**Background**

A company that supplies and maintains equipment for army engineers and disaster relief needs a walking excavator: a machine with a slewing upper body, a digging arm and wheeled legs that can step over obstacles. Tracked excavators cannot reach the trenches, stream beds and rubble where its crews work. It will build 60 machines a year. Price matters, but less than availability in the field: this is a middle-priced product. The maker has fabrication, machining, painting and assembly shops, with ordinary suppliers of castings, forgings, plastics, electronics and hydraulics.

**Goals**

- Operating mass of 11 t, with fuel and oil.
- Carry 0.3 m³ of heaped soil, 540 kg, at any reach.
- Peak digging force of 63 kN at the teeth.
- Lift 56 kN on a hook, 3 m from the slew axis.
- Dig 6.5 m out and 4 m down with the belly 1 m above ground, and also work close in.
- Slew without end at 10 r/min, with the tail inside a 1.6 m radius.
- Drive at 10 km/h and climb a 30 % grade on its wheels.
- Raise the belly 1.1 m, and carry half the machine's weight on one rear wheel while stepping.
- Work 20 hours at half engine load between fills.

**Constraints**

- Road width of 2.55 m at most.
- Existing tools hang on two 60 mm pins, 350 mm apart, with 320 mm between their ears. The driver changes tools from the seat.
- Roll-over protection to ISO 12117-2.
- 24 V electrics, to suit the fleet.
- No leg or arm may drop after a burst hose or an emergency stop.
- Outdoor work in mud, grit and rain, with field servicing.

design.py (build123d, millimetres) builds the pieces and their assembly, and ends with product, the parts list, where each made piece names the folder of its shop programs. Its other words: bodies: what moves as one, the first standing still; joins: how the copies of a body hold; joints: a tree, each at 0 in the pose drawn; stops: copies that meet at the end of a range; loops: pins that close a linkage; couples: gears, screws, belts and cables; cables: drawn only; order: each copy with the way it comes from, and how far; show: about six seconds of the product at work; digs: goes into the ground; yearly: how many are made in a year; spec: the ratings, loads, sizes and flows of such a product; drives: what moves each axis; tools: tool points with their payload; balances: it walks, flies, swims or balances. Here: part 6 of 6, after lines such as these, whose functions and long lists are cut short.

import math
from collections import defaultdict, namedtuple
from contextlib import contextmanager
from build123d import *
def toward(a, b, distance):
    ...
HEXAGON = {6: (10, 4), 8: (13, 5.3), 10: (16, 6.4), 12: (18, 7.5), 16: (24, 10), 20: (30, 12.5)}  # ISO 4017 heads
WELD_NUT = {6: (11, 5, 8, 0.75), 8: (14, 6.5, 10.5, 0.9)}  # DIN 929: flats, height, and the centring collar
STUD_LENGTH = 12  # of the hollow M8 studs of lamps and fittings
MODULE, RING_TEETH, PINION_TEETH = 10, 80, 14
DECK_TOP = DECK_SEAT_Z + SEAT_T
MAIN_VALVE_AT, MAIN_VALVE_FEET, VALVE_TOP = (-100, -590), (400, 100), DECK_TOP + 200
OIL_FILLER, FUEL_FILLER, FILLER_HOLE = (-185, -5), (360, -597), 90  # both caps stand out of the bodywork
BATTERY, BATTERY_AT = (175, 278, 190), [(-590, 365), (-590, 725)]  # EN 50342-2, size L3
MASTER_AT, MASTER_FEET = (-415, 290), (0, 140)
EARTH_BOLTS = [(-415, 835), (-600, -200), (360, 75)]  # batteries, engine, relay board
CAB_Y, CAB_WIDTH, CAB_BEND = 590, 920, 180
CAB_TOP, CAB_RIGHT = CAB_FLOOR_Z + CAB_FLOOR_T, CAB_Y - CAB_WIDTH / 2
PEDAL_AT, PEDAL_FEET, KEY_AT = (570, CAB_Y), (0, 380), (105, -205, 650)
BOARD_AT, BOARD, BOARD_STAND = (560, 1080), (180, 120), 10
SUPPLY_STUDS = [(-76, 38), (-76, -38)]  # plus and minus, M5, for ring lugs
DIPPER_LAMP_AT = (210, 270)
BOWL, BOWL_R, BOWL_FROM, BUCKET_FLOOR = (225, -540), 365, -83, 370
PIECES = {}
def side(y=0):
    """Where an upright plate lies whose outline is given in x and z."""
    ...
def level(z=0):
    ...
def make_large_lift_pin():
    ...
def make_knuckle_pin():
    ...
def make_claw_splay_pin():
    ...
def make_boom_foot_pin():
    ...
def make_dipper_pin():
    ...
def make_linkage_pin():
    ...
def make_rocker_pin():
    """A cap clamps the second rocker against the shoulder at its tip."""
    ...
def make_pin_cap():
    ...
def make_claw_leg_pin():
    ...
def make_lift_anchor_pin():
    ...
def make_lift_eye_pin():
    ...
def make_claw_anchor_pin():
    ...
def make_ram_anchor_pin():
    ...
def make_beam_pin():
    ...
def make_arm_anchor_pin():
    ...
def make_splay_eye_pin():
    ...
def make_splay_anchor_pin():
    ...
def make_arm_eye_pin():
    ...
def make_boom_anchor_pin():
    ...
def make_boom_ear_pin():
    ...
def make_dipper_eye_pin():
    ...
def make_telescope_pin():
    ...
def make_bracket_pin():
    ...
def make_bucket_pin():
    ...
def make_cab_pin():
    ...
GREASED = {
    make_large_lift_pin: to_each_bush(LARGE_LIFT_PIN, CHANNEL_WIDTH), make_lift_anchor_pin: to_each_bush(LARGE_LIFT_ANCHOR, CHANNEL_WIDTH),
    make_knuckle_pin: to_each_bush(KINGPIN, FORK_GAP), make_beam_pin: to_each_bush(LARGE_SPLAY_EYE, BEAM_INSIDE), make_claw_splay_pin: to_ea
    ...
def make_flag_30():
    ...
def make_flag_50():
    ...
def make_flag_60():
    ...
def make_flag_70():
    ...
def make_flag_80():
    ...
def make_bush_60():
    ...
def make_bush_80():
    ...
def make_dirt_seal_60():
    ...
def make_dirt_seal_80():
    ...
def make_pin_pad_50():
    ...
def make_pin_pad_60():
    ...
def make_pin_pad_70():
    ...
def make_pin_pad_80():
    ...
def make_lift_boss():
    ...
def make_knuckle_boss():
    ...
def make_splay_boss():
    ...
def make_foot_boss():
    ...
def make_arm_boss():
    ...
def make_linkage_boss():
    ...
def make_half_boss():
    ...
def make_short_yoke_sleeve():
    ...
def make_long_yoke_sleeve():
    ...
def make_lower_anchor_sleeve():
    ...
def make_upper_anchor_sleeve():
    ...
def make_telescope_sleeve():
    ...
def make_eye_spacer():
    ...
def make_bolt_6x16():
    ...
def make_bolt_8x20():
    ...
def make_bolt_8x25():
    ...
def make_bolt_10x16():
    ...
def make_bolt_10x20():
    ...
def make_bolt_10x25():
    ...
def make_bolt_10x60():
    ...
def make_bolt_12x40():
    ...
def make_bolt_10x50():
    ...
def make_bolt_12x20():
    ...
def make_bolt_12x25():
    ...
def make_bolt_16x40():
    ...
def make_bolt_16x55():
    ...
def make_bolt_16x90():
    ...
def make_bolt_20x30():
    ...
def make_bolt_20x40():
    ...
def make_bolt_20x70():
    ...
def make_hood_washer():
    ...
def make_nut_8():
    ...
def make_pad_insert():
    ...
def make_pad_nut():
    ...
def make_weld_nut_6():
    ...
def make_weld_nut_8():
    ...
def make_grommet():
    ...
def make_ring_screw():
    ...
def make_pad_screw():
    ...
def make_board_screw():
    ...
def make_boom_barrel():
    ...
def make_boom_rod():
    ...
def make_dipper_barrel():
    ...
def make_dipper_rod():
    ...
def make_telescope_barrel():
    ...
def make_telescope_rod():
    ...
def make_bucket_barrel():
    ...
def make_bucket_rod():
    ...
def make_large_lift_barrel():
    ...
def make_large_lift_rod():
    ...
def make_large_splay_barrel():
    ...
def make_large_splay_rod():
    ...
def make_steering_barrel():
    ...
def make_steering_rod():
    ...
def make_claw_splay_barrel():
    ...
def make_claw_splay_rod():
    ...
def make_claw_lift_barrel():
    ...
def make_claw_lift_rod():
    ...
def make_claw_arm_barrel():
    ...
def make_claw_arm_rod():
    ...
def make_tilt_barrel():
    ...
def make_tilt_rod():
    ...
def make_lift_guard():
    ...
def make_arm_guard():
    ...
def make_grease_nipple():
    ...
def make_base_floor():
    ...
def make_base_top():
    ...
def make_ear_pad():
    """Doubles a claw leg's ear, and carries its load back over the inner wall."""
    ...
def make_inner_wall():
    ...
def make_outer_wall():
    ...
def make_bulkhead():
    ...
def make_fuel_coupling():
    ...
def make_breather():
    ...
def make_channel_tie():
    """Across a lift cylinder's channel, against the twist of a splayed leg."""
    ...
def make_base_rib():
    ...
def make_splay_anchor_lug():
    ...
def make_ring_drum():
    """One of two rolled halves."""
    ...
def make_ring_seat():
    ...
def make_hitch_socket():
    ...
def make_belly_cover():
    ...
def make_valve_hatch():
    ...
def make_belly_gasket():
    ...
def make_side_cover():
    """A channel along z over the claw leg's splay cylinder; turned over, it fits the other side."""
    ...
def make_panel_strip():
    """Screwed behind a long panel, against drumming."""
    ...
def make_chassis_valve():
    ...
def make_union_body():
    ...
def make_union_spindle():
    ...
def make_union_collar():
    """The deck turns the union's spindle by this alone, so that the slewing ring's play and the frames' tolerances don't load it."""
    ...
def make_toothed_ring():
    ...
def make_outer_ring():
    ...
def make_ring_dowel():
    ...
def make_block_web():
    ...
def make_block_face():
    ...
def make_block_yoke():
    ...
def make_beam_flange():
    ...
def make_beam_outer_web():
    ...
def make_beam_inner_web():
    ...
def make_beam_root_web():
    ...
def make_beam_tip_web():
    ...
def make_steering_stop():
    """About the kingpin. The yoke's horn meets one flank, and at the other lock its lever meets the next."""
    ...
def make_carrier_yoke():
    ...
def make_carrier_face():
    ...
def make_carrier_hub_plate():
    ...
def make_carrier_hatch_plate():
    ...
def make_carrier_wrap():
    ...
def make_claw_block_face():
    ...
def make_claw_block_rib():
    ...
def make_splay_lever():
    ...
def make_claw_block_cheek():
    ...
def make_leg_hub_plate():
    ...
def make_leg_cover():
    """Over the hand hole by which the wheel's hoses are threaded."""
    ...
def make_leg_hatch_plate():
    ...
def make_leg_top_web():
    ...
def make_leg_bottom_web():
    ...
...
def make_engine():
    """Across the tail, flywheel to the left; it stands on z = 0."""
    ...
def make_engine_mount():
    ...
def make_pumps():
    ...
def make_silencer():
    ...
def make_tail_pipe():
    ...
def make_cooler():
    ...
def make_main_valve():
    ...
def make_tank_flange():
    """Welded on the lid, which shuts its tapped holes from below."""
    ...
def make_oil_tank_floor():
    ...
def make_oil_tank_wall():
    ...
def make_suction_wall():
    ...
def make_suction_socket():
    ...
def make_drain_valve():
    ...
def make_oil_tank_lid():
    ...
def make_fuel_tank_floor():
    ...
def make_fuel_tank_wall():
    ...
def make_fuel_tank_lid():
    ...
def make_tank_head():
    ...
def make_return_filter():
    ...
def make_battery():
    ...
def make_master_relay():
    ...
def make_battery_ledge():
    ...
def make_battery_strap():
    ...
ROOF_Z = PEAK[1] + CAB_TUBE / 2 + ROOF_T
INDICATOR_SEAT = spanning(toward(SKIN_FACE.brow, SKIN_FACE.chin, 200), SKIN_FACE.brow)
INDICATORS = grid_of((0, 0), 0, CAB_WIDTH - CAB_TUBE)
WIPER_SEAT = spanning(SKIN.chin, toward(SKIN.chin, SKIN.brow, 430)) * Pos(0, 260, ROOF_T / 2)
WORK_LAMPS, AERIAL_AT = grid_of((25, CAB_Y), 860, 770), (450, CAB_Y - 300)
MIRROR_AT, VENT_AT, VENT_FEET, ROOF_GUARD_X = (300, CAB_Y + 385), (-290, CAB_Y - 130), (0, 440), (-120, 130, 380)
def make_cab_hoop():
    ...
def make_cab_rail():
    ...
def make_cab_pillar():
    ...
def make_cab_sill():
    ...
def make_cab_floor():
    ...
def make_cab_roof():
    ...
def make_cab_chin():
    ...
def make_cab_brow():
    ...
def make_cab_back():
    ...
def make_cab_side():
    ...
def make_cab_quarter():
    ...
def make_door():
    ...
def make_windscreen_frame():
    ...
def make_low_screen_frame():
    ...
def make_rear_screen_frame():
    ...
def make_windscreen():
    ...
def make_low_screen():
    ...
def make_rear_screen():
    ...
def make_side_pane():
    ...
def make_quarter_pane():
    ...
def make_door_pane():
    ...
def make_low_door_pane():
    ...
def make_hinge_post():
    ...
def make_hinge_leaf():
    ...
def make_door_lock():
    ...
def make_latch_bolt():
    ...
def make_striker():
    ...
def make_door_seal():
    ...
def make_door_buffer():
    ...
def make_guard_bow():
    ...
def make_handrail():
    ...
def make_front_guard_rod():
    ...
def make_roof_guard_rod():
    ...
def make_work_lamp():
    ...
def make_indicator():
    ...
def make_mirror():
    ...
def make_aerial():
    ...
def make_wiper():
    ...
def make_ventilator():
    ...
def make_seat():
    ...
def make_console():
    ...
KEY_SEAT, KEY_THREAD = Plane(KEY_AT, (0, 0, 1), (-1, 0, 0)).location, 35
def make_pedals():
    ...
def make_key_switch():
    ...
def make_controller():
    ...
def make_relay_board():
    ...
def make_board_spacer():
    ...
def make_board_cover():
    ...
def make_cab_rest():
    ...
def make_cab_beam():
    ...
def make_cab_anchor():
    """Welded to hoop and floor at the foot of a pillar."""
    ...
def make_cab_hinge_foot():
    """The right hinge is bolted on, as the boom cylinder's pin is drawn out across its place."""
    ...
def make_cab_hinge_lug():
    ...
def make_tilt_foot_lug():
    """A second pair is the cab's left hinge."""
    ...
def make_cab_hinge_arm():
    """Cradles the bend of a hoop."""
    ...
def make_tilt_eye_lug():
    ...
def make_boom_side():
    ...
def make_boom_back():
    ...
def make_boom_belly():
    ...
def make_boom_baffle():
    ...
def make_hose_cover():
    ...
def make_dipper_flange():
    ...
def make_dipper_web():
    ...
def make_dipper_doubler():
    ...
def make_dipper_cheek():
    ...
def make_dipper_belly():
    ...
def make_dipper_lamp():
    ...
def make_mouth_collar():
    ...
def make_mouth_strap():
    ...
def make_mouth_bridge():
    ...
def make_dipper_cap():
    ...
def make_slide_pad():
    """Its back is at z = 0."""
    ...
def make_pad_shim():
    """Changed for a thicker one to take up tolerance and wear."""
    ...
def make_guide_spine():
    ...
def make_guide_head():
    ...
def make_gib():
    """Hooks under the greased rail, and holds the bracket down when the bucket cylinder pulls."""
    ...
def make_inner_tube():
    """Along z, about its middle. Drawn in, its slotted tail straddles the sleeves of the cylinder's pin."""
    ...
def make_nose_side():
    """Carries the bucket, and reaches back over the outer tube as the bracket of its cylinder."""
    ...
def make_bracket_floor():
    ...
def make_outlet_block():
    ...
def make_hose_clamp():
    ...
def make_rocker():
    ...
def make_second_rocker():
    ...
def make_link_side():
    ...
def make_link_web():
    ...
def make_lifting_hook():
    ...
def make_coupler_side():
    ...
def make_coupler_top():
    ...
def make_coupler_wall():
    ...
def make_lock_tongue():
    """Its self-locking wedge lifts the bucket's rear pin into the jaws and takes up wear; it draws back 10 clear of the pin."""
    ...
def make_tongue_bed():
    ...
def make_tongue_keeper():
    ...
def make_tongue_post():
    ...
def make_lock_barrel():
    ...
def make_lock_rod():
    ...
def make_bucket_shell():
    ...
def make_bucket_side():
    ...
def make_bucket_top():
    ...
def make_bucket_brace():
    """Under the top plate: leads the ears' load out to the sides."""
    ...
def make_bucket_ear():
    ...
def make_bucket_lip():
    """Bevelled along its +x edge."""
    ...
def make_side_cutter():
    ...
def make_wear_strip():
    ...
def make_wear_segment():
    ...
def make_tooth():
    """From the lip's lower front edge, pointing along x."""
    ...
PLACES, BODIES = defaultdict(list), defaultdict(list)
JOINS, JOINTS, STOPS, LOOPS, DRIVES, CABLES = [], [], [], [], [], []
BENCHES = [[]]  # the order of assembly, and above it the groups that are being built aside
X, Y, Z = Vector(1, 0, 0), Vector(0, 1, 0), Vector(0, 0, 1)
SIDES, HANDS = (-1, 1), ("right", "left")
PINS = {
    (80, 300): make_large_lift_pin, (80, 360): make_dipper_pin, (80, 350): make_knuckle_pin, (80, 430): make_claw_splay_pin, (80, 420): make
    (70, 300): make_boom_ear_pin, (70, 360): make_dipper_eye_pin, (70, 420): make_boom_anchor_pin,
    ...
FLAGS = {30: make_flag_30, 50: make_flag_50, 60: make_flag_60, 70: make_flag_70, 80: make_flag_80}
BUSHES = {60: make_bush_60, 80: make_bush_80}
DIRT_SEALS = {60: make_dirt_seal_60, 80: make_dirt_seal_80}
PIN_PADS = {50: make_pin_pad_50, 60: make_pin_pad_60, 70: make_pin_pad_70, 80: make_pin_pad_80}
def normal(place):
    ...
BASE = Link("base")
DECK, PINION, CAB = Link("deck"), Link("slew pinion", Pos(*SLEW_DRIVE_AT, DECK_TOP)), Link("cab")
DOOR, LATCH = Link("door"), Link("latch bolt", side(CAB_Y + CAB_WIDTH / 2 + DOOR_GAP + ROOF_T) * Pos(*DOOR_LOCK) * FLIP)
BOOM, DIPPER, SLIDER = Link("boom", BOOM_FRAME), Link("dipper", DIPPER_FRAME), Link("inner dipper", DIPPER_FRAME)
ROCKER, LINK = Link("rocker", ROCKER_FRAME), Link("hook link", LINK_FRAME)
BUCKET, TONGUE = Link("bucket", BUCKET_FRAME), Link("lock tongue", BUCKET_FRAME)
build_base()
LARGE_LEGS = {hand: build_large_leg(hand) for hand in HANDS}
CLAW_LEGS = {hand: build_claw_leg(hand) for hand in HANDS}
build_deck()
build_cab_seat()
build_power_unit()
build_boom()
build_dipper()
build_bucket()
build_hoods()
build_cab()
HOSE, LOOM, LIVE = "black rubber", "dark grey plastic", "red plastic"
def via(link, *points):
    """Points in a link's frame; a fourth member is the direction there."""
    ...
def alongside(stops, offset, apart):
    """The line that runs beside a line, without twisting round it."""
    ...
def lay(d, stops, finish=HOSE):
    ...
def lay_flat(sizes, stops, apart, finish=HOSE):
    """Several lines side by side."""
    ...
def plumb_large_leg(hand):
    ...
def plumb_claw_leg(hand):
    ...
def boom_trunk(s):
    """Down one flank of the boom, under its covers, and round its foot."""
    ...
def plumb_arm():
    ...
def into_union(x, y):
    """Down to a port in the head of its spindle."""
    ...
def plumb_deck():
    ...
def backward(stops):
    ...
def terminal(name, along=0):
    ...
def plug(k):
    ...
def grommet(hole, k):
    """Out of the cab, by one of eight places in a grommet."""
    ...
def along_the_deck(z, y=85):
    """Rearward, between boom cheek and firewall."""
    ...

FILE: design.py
def wire_supply():
    post = lambda battery, s, way: (BATTERY_AT[battery][0] + 60, BATTERY_AT[battery][1] + s * 110, DECK_TOP + BATTERY[2] - 3, way)
    master = lambda s, way: (MASTER_AT[0], MASTER_AT[1] + s * 35, DECK_TOP + 80, way)
    fuse = lambda x, z: via(DECK, (-542, 125, z, Y), (-490, 170, z, X), (MASTER_AT[0] + x, MASTER_AT[1] - 55, z, Y))
    earth = lambda k: (*EARTH_BOLTS[k], DECK_TOP + HEXAGON[10][1], -Z)
    stud = lambda k: via(CAB, *((BOARD_AT[0] - SUPPLY_STUDS[k][0] + out, CAB_RIGHT + BOARD_STAND + 10, BOARD_AT[1] + SUPPLY_STUDS[k][1], X) for out in (0, 30)))
    lay(14, via(DECK, post(0, 1, Z), (-530, 545, 825), post(1, -1, -Z)), LIVE)
    lay(14, via(DECK, post(0, -1, Z), (-472, 245, 800, X), (MASTER_AT[0], 255, 745, -Z), master(-1, -Z)), LIVE)
    to_starter = via(DECK, master(1, Z), (-430, 320, 725), (-470, 210, 745), (-540, 140, 800), (-528, 95, 950), (-560, 45, 1050), (-600, 0, 995, -Z))
    lay_flat((14, 5), to_starter, DECK.way(X), LIVE)  # starter and its solenoid
    lay(10, via(DECK, (-600, -100, 995, Z), (-610, -250, 1070), (-610, -400, 1080, -Y)), LIVE)  # alternator
    lay(14, via(DECK, post(1, 1, Z), (-470, 835, 825), (-415, 835, 765, -Z), earth(0)), LOOM)  # earth
    lay(14, via(DECK, (-672, -200, 720, X), earth(1)), LOOM)
    lay(9, stud(0) + via(CAB, (725, 155, 1050, -Z), (660, 170, 900)) + grommet(1, 0) + via(DECK, (520, 85, 720)) + along_the_deck(635) + fuse(0, 635), LIVE)  # the board's feed
    lay(9, stud(1) + via(CAB, (700, 155, 1000, -Z), (640, 165, 915)) + grommet(1, 1) + via(DECK, (510, 75, 770), (400, 70, 700), earth(2)), LOOM)
    key = Pos(*PEDAL_AT, CAB_TOP) * KEY_SEAT * level(-KEY_THREAD)
    down_the_post = via(CAB, (*key.position, X), (735, 365, 1245, -Z), (695, 330, 1180), (640, 325, 960), (585, 250, 890))
    lay(7, down_the_post + grommet(1, 7) + via(DECK, (515, 95, 705)) + along_the_deck(622, 95) + fuse(15, 622), LOOM)  # key: unswitched plus, master relay's coil, start


def wire_stop_circuit():
    lay(8, terminal("stop") + via(CAB, (450, 170, 915), (300, 160, 915), (260, 205, 915, Y)), LOOM)  # both channels, through both consoles
    lay(9, via(CAB, (300, 315, 700, Y), (340, 420, 645), (340, 760, 645), (300, 865, 700, Y)), LOOM)
    over_the_cheeks = lambda z: via(DECK, (500, 80, z - 80), (130, 70, z, -X), (50, -10, z, -Y), (45, -380, z, -Y), (95, -460, z - 70))
    lay(7, terminal("deck", -6) + grommet(1, 3) + over_the_cheeks(915) + via(DECK, (135, -530, 770), (78, -560, 740, -X)), LOOM)  # main valve's coils
    lay(5, terminal("deck", 2) + grommet(1, 4) + over_the_cheeks(905) + via(DECK, (125, -510, 785), (78, -535, 760, -X)), LOOM)  # pilot cut-off
    lay(5, terminal("deck", 8) + grommet(1, 5) + via(DECK, (490, 90, 765)) + along_the_deck(755, 95) + via(DECK, (-540, 125, 760), (-590, 240, 805), (-695, 275, 845, -X)), LOOM)  # travel pump's cut-off
    lay(8, terminal("chassis") + grommet(1, 2) + over_the_cheeks(925)[:2] + via(DECK, (30, 10, 880), (-10, -20, 720)) + into_union(-10, 25), LOOM)  # chassis valves' coils


def wire_controller():
    for name, pole, z in (("controller", 0, 950), ("lamps", 17, 935), ("read-back", 18, 965)):
        lay(8, terminal(name) + via(CAB, (440, 150, z, -X)) + backward(plug(pole)), LOOM)
    lay(7, plug(1) + via(CAB, (290, 205, 1010, Y)), LOOM)  # handles
    lay(7, plug(2) + via(CAB, (370, 180, 960), (460, 280, 740), (535, 400, 700), (550, 415, 640, -Z)), LOOM)  # pedals
    down = lambda k, pole=0: plug(pole or k + 1) + via(CAB, (270 + 12 * k, 175, 1000)) + grommet(0, k)
    lay(8, down(2) + via(DECK, (270, 80, 850), (100, 65, 885, -X), (30, -10, 885, -Y), (30, -380, 880, -Y), (95, -460, 815), (135, -540, 730), (78, -590, 700, -X)), LOOM)  # main valve
    lay(8, down(3) + via(DECK, (250, 80, 830), (90, 65, 865), (25, 5, 855), (15, -20, 720)) + into_union(15, 25), LOOM)  # slip ring
    lay(10, down(4) + along_the_deck(740) + via(DECK, (-600, 45, 775), (-665, 30, 790, -X)), LOOM)  # engine
    lay(6, via(DECK, (78, -630, 700, X), (160, -630, 800), (180, -640, 1180), (250, -640, 1235), (325, -620, 1235, X)), LOOM)  # level sensors and transfer pump
    lay(6, via(DECK, (-260, -540, VALVE_TOP, Z), (-200, -490, 1230), (-80, -420, 1290), (-85, -330, 1410), (OIL_FILLER[0], -150, 1440), (OIL_FILLER[0], OIL_FILLER[1] - 42, 1440, Y)), LOOM)
    for k, s, seat in zip((6, 7), SIDES, TAIL_LAMP_SEATS):
        inside = lambda depth: (*(seat * level(-depth)).position, normal(seat))
        lay(5, down(k, k + 9) + along_the_deck(670 + 7 * k) + via(DECK, (-720, 60 - 4 * s, 600, -X), (-940, 50 - 30 * s, 630), (-1075, -s * 250, 750), (-1010, -s * 480, 800), inside(140), inside(60), inside(STUD_LENGTH)), LOOM)
    lay(5, down(1, 19) + via(DECK, (300, 85, 900), (290, 85, 1100)) + backward(alongside(boom_trunk(1), -63, BOOM.way(Z))) + via(BOOM, (2600, 200, -18))
        + via(DIPPER, (65, 200, 45), (110, 195, 220), (DIPPER_LAMP_AT[0] - 40, 195, DIPPER_LAMP_AT[1], X)), LOOM)
    under_roof = lambda k: plug(k) + via(CAB, (260, 105 + 6 * k, 1150, Z), (170, 105 + 6 * k, 1225, -X), (-50, 105 + 6 * k, 1330, Z), (-50, 105 + 6 * k, 2200, Z), (-50, 250, 2300, Y))
    for k, (x, y) in enumerate([*WORK_LAMPS, AERIAL_AT, VENT_AT], 6):
        lay(5, under_roof(k) + via(CAB, (*toward((x, y), (-50, 330), 60), ROOF_Z - 50), (x, y, ROOF_Z - (0 if (x, y) == VENT_AT else STUD_LENGTH), Z)), LOOM)
    for k, seat in enumerate((*(INDICATOR_SEAT * Pos(*at, WELD_NUT[8][1]) for at in reversed(INDICATORS)), WIPER_SEAT), 12):
        seat = side(CAB_Y) * seat
        inside = lambda depth: (*(seat * level(-depth)).position, normal(seat))
        lay(5, plug(k) + via(CAB, (400, 160, 1100 + 6 * k, X), (620, 165, 1100 + 6 * k, X), inside(115), inside(70), inside(STUD_LENGTH)), LOOM)


for hand in HANDS:
    plumb_large_leg(hand)
    plumb_claw_leg(hand)
plumb_arm()
plumb_deck()
wire_supply()
wire_stop_circuit()
wire_controller()


def legs(hands, **values):
    return {f"{hand} {joint.replace('_', ' ')}": value for hand in hands for joint, value in values.items()}


def placed(make):
    piece = make()
    return [place * piece for place in PLACES[make]]


if __name__ == "__main__":
    assembly = Compound(children=[
        *placed(make_base_floor),  # Base floor
        *placed(make_inner_wall),  # Inner wall
        *placed(make_bulkhead),  # Bulkhead
        *placed(make_outer_wall),  # Outer wall
        *placed(make_channel_tie),  # Channel tie
        *placed(make_splay_anchor_lug),  # Splay anchor lug
        *placed(make_base_rib),  # Base rib
        *placed(make_hitch_socket),  # Hitch socket
        *placed(make_base_top),  # Base top
        *placed(make_ear_pad),  # Ear pad
        *placed(make_ring_drum),  # Ring drum
        *placed(make_ring_seat),  # Ring seat
        *placed(make_belly_gasket),  # Belly gasket
        *placed(make_belly_cover),  # Belly cover
        *placed(make_bolt_10x20),  # Bolt 10x20
        *placed(make_breather),  # Breather
        *placed(make_fuel_coupling),  # Fuel coupling
        *placed(make_chassis_valve),  # Chassis valve
        *placed(make_bolt_12x25),  # Bolt 12x25
        *placed(make_union_body),  # Union body
        *placed(make_union_spindle),  # Union spindle
        *placed(make_valve_hatch),  # Valve hatch
        *placed(make_large_lift_barrel),  # Large lift barrel
        *placed(make_large_lift_rod),  # Large lift rod
        *placed(make_lift_anchor_pin),  # Lift anchor pin
        *placed(make_flag_60),  # Flag 60
        *placed(make_grease_nipple),  # Grease nipple
        *placed(make_block_face),  # Block face
        *placed(make_block_yoke),  # Block yoke
        *placed(make_lower_anchor_sleeve),  # Lower anchor sleeve
        *placed(make_upper_anchor_sleeve),  # Upper anchor sleeve
        *placed(make_block_web),  # Block web
        *placed(make_lift_boss),  # Lift boss
        *placed(make_bush_80),  # Bush 80
        *placed(make_dirt_seal_80),  # Dirt seal 80
        *placed(make_large_lift_pin),  # Large lift pin
        *placed(make_flag_80),  # Flag 80
        *placed(make_lift_eye_pin),  # Lift eye pin
        *placed(make_large_splay_barrel),  # Large splay barrel
        *placed(make_large_splay_rod),  # Large splay rod
        *placed(make_eye_spacer),  # Eye spacer
        *placed(make_steering_barrel),  # Steering barrel
        *placed(make_steering_rod),  # Steering rod
        *placed(make_ram_anchor_pin),  # Ram anchor pin
        *placed(make_beam_flange),  # Beam flange
        *placed(make_beam_outer_web),  # Beam outer web
        *placed(make_beam_inner_web),  # Beam inner web
        *placed(make_beam_root_web),  # Beam root web
        *placed(make_beam_tip_web),  # Beam tip web
        *placed(make_steering_stop),  # Steering stop
        *placed(make_knuckle_boss),  # Knuckle boss
        *placed(make_knuckle_pin),  # Knuckle pin
        *placed(make_beam_pin),  # Beam pin
        *placed(make_flag_50),  # Flag 50
        *placed(make_carrier_face),  # Carrier face
        *placed(make_carrier_wrap),  # Carrier wrap
        *placed(make_carrier_hatch_plate),  # Carrier hatch plate
        *placed(make_carrier_hub_plate),  # Carrier hub plate
        *placed(make_carrier_yoke),  # Carrier yoke
        *placed(make_short_yoke_sleeve),  # Short yoke sleeve
        *placed(make_long_yoke_sleeve),  # Long yoke sleeve
        *placed(make_claw_anchor_pin),  # Claw anchor pin
        *placed(make_hub_motor),  # Hub motor
        *placed(make_hub),  # Hub
        *placed(make_bolt_16x40),  # Bolt 16x40
        *placed(make_hub_cover),  # Hub cover
        *placed(make_large_rim),  # Large rim
        *placed(make_large_tyre),  # Large tyre
        *placed(make_bolt_20x40),  # Bolt 20x40
        *placed(make_splay_boss),  # Splay boss
        *placed(make_claw_block_rib),  # Claw block rib
        *placed(make_claw_block_face),  # Claw block face
        *placed(make_splay_lever),  # Splay lever
        *placed(make_claw_block_cheek),  # Claw block cheek
        *placed(make_claw_splay_pin),  # Claw splay pin
        *placed(make_claw_splay_barrel),  # Claw splay barrel
        *placed(make_claw_splay_rod),  # Claw splay rod
        *placed(make_splay_anchor_pin),  # Splay anchor pin
        *placed(make_splay_eye_pin),  # Splay eye pin
        *placed(make_side_cover),  # Side cover
        *placed(make_panel_strip),  # Panel strip
        *placed(make_bolt_6x16),  # Bolt 6x16
        *placed(make_leg_hub_plate),  # Leg hub plate
        *placed(make_leg_top_web),  # Leg top web
        *placed(make_leg_bottom_web),  # Leg bottom web
        *placed(make_leg_drum),  # Leg drum
        *placed(make_leg_hatch_plate),  # Leg hatch plate
        *placed(make_pin_pad_60),  # Pin pad 60
        *placed(make_pin_pad_50),  # Pin pad 50
        *placed(make_leg_cover),  # Leg cover
        *placed(make_bolt_10x16),  # Bolt 10x16
        *placed(make_claw_lift_barrel),  # Claw lift barrel
        *placed(make_claw_lift_rod),  # Claw lift rod
        *placed(make_claw_leg_pin),  # Claw leg pin
        *placed(make_claw_back),  # Claw back
        *placed(make_claw_upright),  # Claw upright
        *placed(make_claw_bar),  # Claw bar
        *placed(make_arm_side),  # Arm side
        *placed(make_arm_bottom_web),  # Arm bottom web
        *placed(make_arm_top_web),  # Arm top web
        *placed(make_arm_boss),  # Arm boss
        *placed(make_bush_60),  # Bush 60
        *placed(make_dirt_seal_60),  # Dirt seal 60
        *placed(make_claw_arm_barrel),  # Claw arm barrel
        *placed(make_claw_arm_rod),  # Claw arm rod
        *placed(make_arm_anchor_pin),  # Arm anchor pin
        *placed(make_arm_eye_pin),  # Arm eye pin
        *placed(make_lift_guard),  # Lift guard
        *placed(make_arm_guard),  # Arm guard
        *placed(make_small_rim),  # Small rim
        *placed(make_small_tyre),  # Small tyre
        *placed(make_ring_dowel),  # Ring dowel
        *placed(make_toothed_ring),  # Toothed ring
        *placed(make_outer_ring),  # Outer ring
        *placed(make_ring_screw),  # Ring screw
        *placed(make_deck_floor),  # Deck floor
        *placed(make_deck_centre),  # Deck centre
        *placed(make_deck_cheek),  # Deck cheek
        *placed(make_cheek_tie),  # Cheek tie
        *placed(make_tilt_foot_lug),  # Tilt foot lug
        *placed(make_battery_ledge),  # Battery ledge
        *placed(make_front_sill),  # Front sill
        *placed(make_cab_rest),  # Cab rest
        *placed(make_cab_beam),  # Cab beam
        *placed(make_left_skirt),  # Left skirt
        *placed(make_bay_wall),  # Bay wall
        *placed(make_firewall),  # Firewall
        *placed(make_cover_bar),  # Cover bar
        *placed(make_hood_tab),  # Hood tab
        *placed(make_right_skirt),  # Right skirt
        *placed(make_weld_nut_8),  # Weld nut 8
        *placed(make_nose_chamfer),  # Nose chamfer
        *placed(make_nose_skirt),  # Nose skirt
        *placed(make_nose_plate),  # Nose plate
        *placed(make_step_stay),  # Step stay
        *placed(make_step_rail),  # Step rail
        *placed(make_nose_cover),  # Nose cover
        *placed(make_bolt_16x90),  # Bolt 16x90
        *placed(make_union_collar),  # Union collar
        *placed(make_bolt_20x30),  # Bolt 20x30
        *placed(make_slew_motor),  # Slew motor
        *placed(make_slew_pinion),  # Slew pinion
        *placed(make_tilt_barrel),  # Tilt barrel
        *placed(make_tilt_rod),  # Tilt rod
        *placed(make_cab_pin),  # Cab pin
        *placed(make_flag_30),  # Flag 30
        *placed(make_counterweight),  # Counterweight
        *placed(make_bolt_16x55),  # Bolt 16x55
        *placed(make_main_valve),  # Main valve
        *placed(make_cooler),  # Cooler
        *placed(make_oil_tank_floor),  # Oil tank floor
        *placed(make_suction_wall),  # Suction wall
        *placed(make_oil_tank_wall),  # Oil tank wall
        *placed(make_oil_tank_lid),  # Oil tank lid
        *placed(make_tank_flange),  # Tank flange
        *placed(make_suction_socket),  # Suction socket
        *placed(make_drain_valve),  # Drain valve
        *placed(make_return_filter),  # Return filter
        *placed(make_bolt_8x20),  # Bolt 8x20
        *placed(make_bolt_12x20),  # Bolt 12x20
        *placed(make_fuel_tank_floor),  # Fuel tank floor
        *placed(make_fuel_tank_wall),  # Fuel tank wall
        *placed(make_fuel_tank_lid),  # Fuel tank lid
        *placed(make_tank_head),  # Tank head
        *placed(make_battery),  # Battery
        *placed(make_battery_strap),  # Battery strap
        *placed(make_master_relay),  # Master relay
        *placed(make_engine_mount),  # Engine mount
        *placed(make_engine),  # Engine
        *placed(make_pumps),  # Pumps
        *placed(make_bolt_10x25),  # Bolt 10x25
        *placed(make_silencer),  # Silencer
        *placed(make_boom_side),  # Boom side
        *placed(make_boom_belly),  # Boom belly
        *placed(make_boom_back),  # Boom back
        *placed(make_boom_baffle),  # Boom baffle
        *placed(make_foot_boss),  # Foot boss
        *placed(make_hose_cover),  # Hose cover
        *placed(make_pin_pad_70),  # Pin pad 70
        *placed(make_boom_foot_pin),  # Boom foot pin
        *placed(make_boom_barrel),  # Boom barrel
        *placed(make_boom_rod),  # Boom rod
        *placed(make_boom_anchor_pin),  # Boom anchor pin
        *placed(make_flag_70),  # Flag 70
        *placed(make_boom_ear_pin),  # Boom ear pin
        *placed(make_dipper_flange),  # Dipper flange
        *placed(make_dipper_web),  # Dipper web
        *placed(make_telescope_sleeve),  # Telescope sleeve
        *placed(make_guide_spine),  # Guide spine
        *placed(make_guide_head),  # Guide head
        *placed(make_mouth_strap),  # Mouth strap
        *placed(make_mouth_bridge),  # Mouth bridge
        *placed(make_dipper_cap),  # Dipper cap
        *placed(make_mouth_collar),  # Mouth collar
        *placed(make_dipper_doubler),  # Dipper doubler
        *placed(make_dipper_cheek),  # Dipper cheek
        *placed(make_dipper_belly),  # Dipper belly
        *placed(make_pin_pad_80),  # Pin pad 80
        *placed(make_dipper_lamp),  # Dipper lamp
        *placed(make_dipper_pin),  # Dipper pin
        *placed(make_dipper_barrel),  # Dipper barrel
        *placed(make_dipper_rod),  # Dipper rod
        *placed(make_dipper_eye_pin),  # Dipper eye pin
        *placed(make_telescope_barrel),  # Telescope barrel
        *placed(make_telescope_rod),  # Telescope rod
        *placed(make_telescope_pin),  # Telescope pin
        *placed(make_inner_tube),  # Inner tube
        *placed(make_nose_side),  # Nose side
        *placed(make_bracket_floor),  # Bracket floor
        *placed(make_gib),  # Gib
        *placed(make_half_boss),  # Half boss
        *placed(make_linkage_boss),  # Linkage boss
        *placed(make_slide_pad),  # Slide pad
        *placed(make_pad_insert),  # Pad insert
        *placed(make_pad_shim),  # Pad shim
        *placed(make_pad_screw),  # Pad screw
        *placed(make_outlet_block),  # Outlet block
        *placed(make_bolt_10x50),  # Bolt 10x50
        *placed(make_hose_clamp),  # Hose clamp
        *placed(make_pad_nut),  # Pad nut
        *placed(make_bolt_10x60),  # Bolt 10x60
        *placed(make_link_web),  # Link web
        *placed(make_link_side),  # Link side
        *placed(make_lifting_hook),  # Lifting hook
        *placed(make_rocker),  # Rocker
        *placed(make_second_rocker),  # Second rocker
        *placed(make_rocker_pin),  # Rocker pin
        *placed(make_pin_cap),  # Pin cap
        *placed(make_bucket_barrel),  # Bucket barrel
        *placed(make_bucket_rod),  # Bucket rod
        *placed(make_bracket_pin),  # Bracket pin
        *placed(make_coupler_top),  # Coupler top
        *placed(make_coupler_wall),  # Coupler wall
        *placed(make_coupler_side),  # Coupler side
        *placed(make_tongue_keeper),  # Tongue keeper
        *placed(make_tongue_bed),  # Tongue bed
        *placed(make_grommet),  # Grommet
        *placed(make_lock_barrel),  # Lock barrel
        *placed(make_lock_rod),  # Lock rod
        *placed(make_lock_tongue),  # Lock tongue
        *placed(make_tongue_post),  # Tongue post
        *placed(make_bolt_12x40),  # Bolt 12x40
        *placed(make_linkage_pin),  # Linkage pin
        *placed(make_bucket_shell),  # Bucket shell
        *placed(make_bucket_lip),  # Bucket lip
        *placed(make_bucket_side),  # Bucket side
        *placed(make_bucket_brace),  # Bucket brace
        *placed(make_bucket_top),  # Bucket top
        *placed(make_bucket_ear),  # Bucket ear
        *placed(make_side_cutter),  # Side cutter
        *placed(make_wear_segment),  # Wear segment
        *placed(make_wear_strip),  # Wear strip
        *placed(make_tooth),  # Tooth
        *placed(make_bucket_pin),  # Bucket pin
        *placed(make_centre_cover),  # Centre cover
        *placed(make_hood_arch),  # Hood arch
        *placed(make_rack_hoop),  # Rack hoop
        *placed(make_rack_shelf),  # Rack shelf
        *placed(make_bolt_8x25),  # Bolt 8x25
        *placed(make_hood_frame),  # Hood frame
        *placed(make_hinge_pad),  # Hinge pad
        *placed(make_rear_hood),  # Rear hood
        *placed(make_hood_hinge_foot),  # Hood hinge foot
        *placed(make_hood_hinge_leaf),  # Hood hinge leaf
        *placed(make_catch_post),  # Catch post
        *placed(make_hood_catch),  # Hood catch
        *placed(make_tail_pipe),  # Tail pipe
        *placed(make_side_hood),  # Side hood
        *placed(make_hood_washer),  # Hood washer
        *placed(make_tail_lamp),  # Tail lamp
        *placed(make_cab_hinge_foot),  # Cab hinge foot
        *placed(make_cab_hinge_lug),  # Cab hinge lug
        *placed(make_cab_floor),  # Cab floor
        *placed(make_cab_hoop),  # Cab hoop
        *placed(make_cab_sill),  # Cab sill
        *placed(make_cab_pillar),  # Cab pillar
        *placed(make_cab_rail),  # Cab rail
        *placed(make_cab_roof),  # Cab roof
        *placed(make_cab_brow),  # Cab brow
        *placed(make_cab_chin),  # Cab chin
        *placed(make_cab_back),  # Cab back
        *placed(make_tilt_eye_lug),  # Tilt eye lug
        *placed(make_cab_hinge_arm),  # Cab hinge arm
        *placed(make_cab_anchor),  # Cab anchor
        *placed(make_windscreen_frame),  # Windscreen frame
        *placed(make_low_screen_frame),  # Low screen frame
        *placed(make_rear_screen_frame),  # Rear screen frame
        *placed(make_cab_side),  # Cab side
        *placed(make_cab_quarter),  # Cab quarter
        *placed(make_weld_nut_6),  # Weld nut 6
        *placed(make_striker),  # Striker
        *placed(make_guard_bow),  # Guard bow
        *placed(make_front_guard_rod),  # Front guard rod
        *placed(make_roof_guard_rod),  # Roof guard rod
        *placed(make_hinge_post),  # Hinge post
        *placed(make_hinge_leaf),  # Hinge leaf
        *placed(make_controller),  # Controller
        *placed(make_board_spacer),  # Board spacer
        *placed(make_relay_board),  # Relay board
        *placed(make_board_screw),  # Board screw
        *placed(make_board_cover),  # Board cover
        *placed(make_console),  # Console
        *placed(make_seat),  # Seat
        *placed(make_pedals),  # Pedals
        *placed(make_key_switch),  # Key switch
        *placed(make_ventilator),  # Ventilator
        *placed(make_mirror),  # Mirror
        *placed(make_aerial),  # Aerial
        *placed(make_work_lamp),  # Work lamp
        *placed(make_nut_8),  # Nut 8
        *placed(make_side_pane),  # Side pane
        *placed(make_quarter_pane),  # Quarter pane
        *placed(make_door_buffer),  # Door buffer
        *placed(make_windscreen),  # Windscreen
        *placed(make_low_screen),  # Low screen
        *placed(make_rear_screen),  # Rear screen
        *placed(make_indicator),  # Indicator
        *placed(make_wiper),  # Wiper
        *placed(make_door),  # Door
        *placed(make_door_seal),  # Door seal
        *placed(make_handrail),  # Handrail
        *placed(make_door_lock),  # Door lock
        *placed(make_latch_bolt),  # Latch bolt
        *placed(make_door_pane),  # Door pane
        *placed(make_low_door_pane),  # Low door pane
        *placed(make_bolt_20x70),  # Bolt 20x70
    ])

product = {
    "name": "Walking excavator, 11 t",
    "yearly": 60,
    "pieces": PIECES,
    "bodies": BODIES,
    "joins": JOINS,  # welds are MAG fillets, but lie in a bevel round the bosses of the nose sides; neither beads nor bevels are drawn; panes are bonded with polyurethane; grommets are pushed in
    "joints": JOINTS,  # the steering has welded stops; the other cylinders' stroke ends stop their axes, a little beyond their ranges
    "loops": LOOPS,
    "couples": [{"follows": "slew pinion", "drive": "slew", "ratio": -RING_TEETH / PINION_TEETH, "between": ["Slew pinion-1", "Toothed ring-1"]}],
    "stops": STOPS,
    "drives": DRIVES,  # the wheels give their torque in low gear and their speed in high gear

    "tools": [{"on": "Bucket shell-1", "at": BUCKET.at(BOWL[0], 0, BOWL[1]), "payload_kg": 540}],  # 0.3 m3 of soil at any reach; at 3 m the hook lifts 56 kN
    # Supply: one 24 V rail from two 12 V 70 Ah batteries in series and the 70 A alternator; the minus pole is bolted to the deck.
    # The key switch, on an unswitched 5 A fuse, pulls in the master relay and the start relay. The master relay feeds the starter (4 kW, 50 mm2)
    # and, by a 60 A fuse and 16 mm2, the relay board's studs: 39 A with everything on. The board's fuses: lamps, ventilator and wiper 20 A (13.5 drawn),
    # controller with CAN nodes, arm sensors and transfer pump 7.5 A (5.4), main valve and both cut-offs 15 A (8), chassis valves 15 A (12), stop circuit 3 A.
    # Oil: the work pump (300 bar, 190 l/min) feeds the main valve and through it the legs, the travel pump (400 bar, 140 l/min) the wheels, the gear pump fan and pilot oil.
    # Case drains, charge, brake and load-sensing lines and the arm sensors' leads run beside their main lines and are not drawn, nor are hose ends, plugs and the woven sleeves of two hoses at plate edges
    # Main valve (CAN driver, 6 A): slew motor and brake, boom, dipper, telescope, bucket, coupler lock, outlets, cab tilt, and the fan at its inlet; it reads both level sensors and the position sensors of the four arm cylinders.
    # Chassis valves (CAN drivers, 6 A each, through the slip ring): the six cylinders of a side, and its wheel motors, brakes and speed sensors.
    # Controller: handles, pedals, engine and the drivers' logic on CAN; outputs for work lamps, ventilator, wiper, indicators and tail lamps.
    # Stop: the emergency stops and safety levers of both consoles break two channels, each of which drops one of two relays in series. These feed all valve coils,
    # the pilot cut-off for main and chassis valves and the travel pump's cut-off: without them the pump destrokes, all spools centre, the lock valves shut
    # and the spring brakes close. The controller reads every relay's back contact, and enables nothing until it has seen all four drop.
    # Fuel: 78 l on the deck and 250 l in the base, which the transfer pump in the tank's head fills and draws through the union.
    "cables": CABLES,
    "order": BENCHES[0],
    "balances": True,
    "digs": BODIES["bucket"],
    "show": [
        {"move": legs(HANDS, claw_splay=30, claw_lift=45, claw_arm=41, small_wheel=120), "seconds": 1.3},
        {"move": {"boom": -14, "dipper": 16, "telescope": -600, "bucket": 110}, "seconds": 1.3},
        {"move": {"slew": -50, "boom": -28, "dipper": -15, **legs(["right"], large_lift=-25, large_splay=-20, steering=20, large_wheel=90)}, "seconds": 1.3},
        {"move": {"dipper": -35, "telescope": -100, "bucket": -20, **legs(["right"], large_lift=0, large_splay=0, steering=0)}, "seconds": 1.1},
        {"move": {"slew": 0, **legs(["left"], large_lift=-25, large_splay=-20, steering=20, large_wheel=90)}, "seconds": 1},
        {"move": {"boom": 0, "dipper": 0, "telescope": 0, "bucket": 0, **legs(["left"], large_lift=0, large_splay=0, steering=0)}, "seconds": 1},
    ],
    "spec": {
        "grams": 11_000_000,
        "volts": 24,
        "loads": [{"on": "Lifting hook-1", "newtons": 56000, "way": [0, 0, -1]}, {"on": "Bucket lip-1", "newtons": 63000, "way": BUCKET.way(X)}],
    },
}
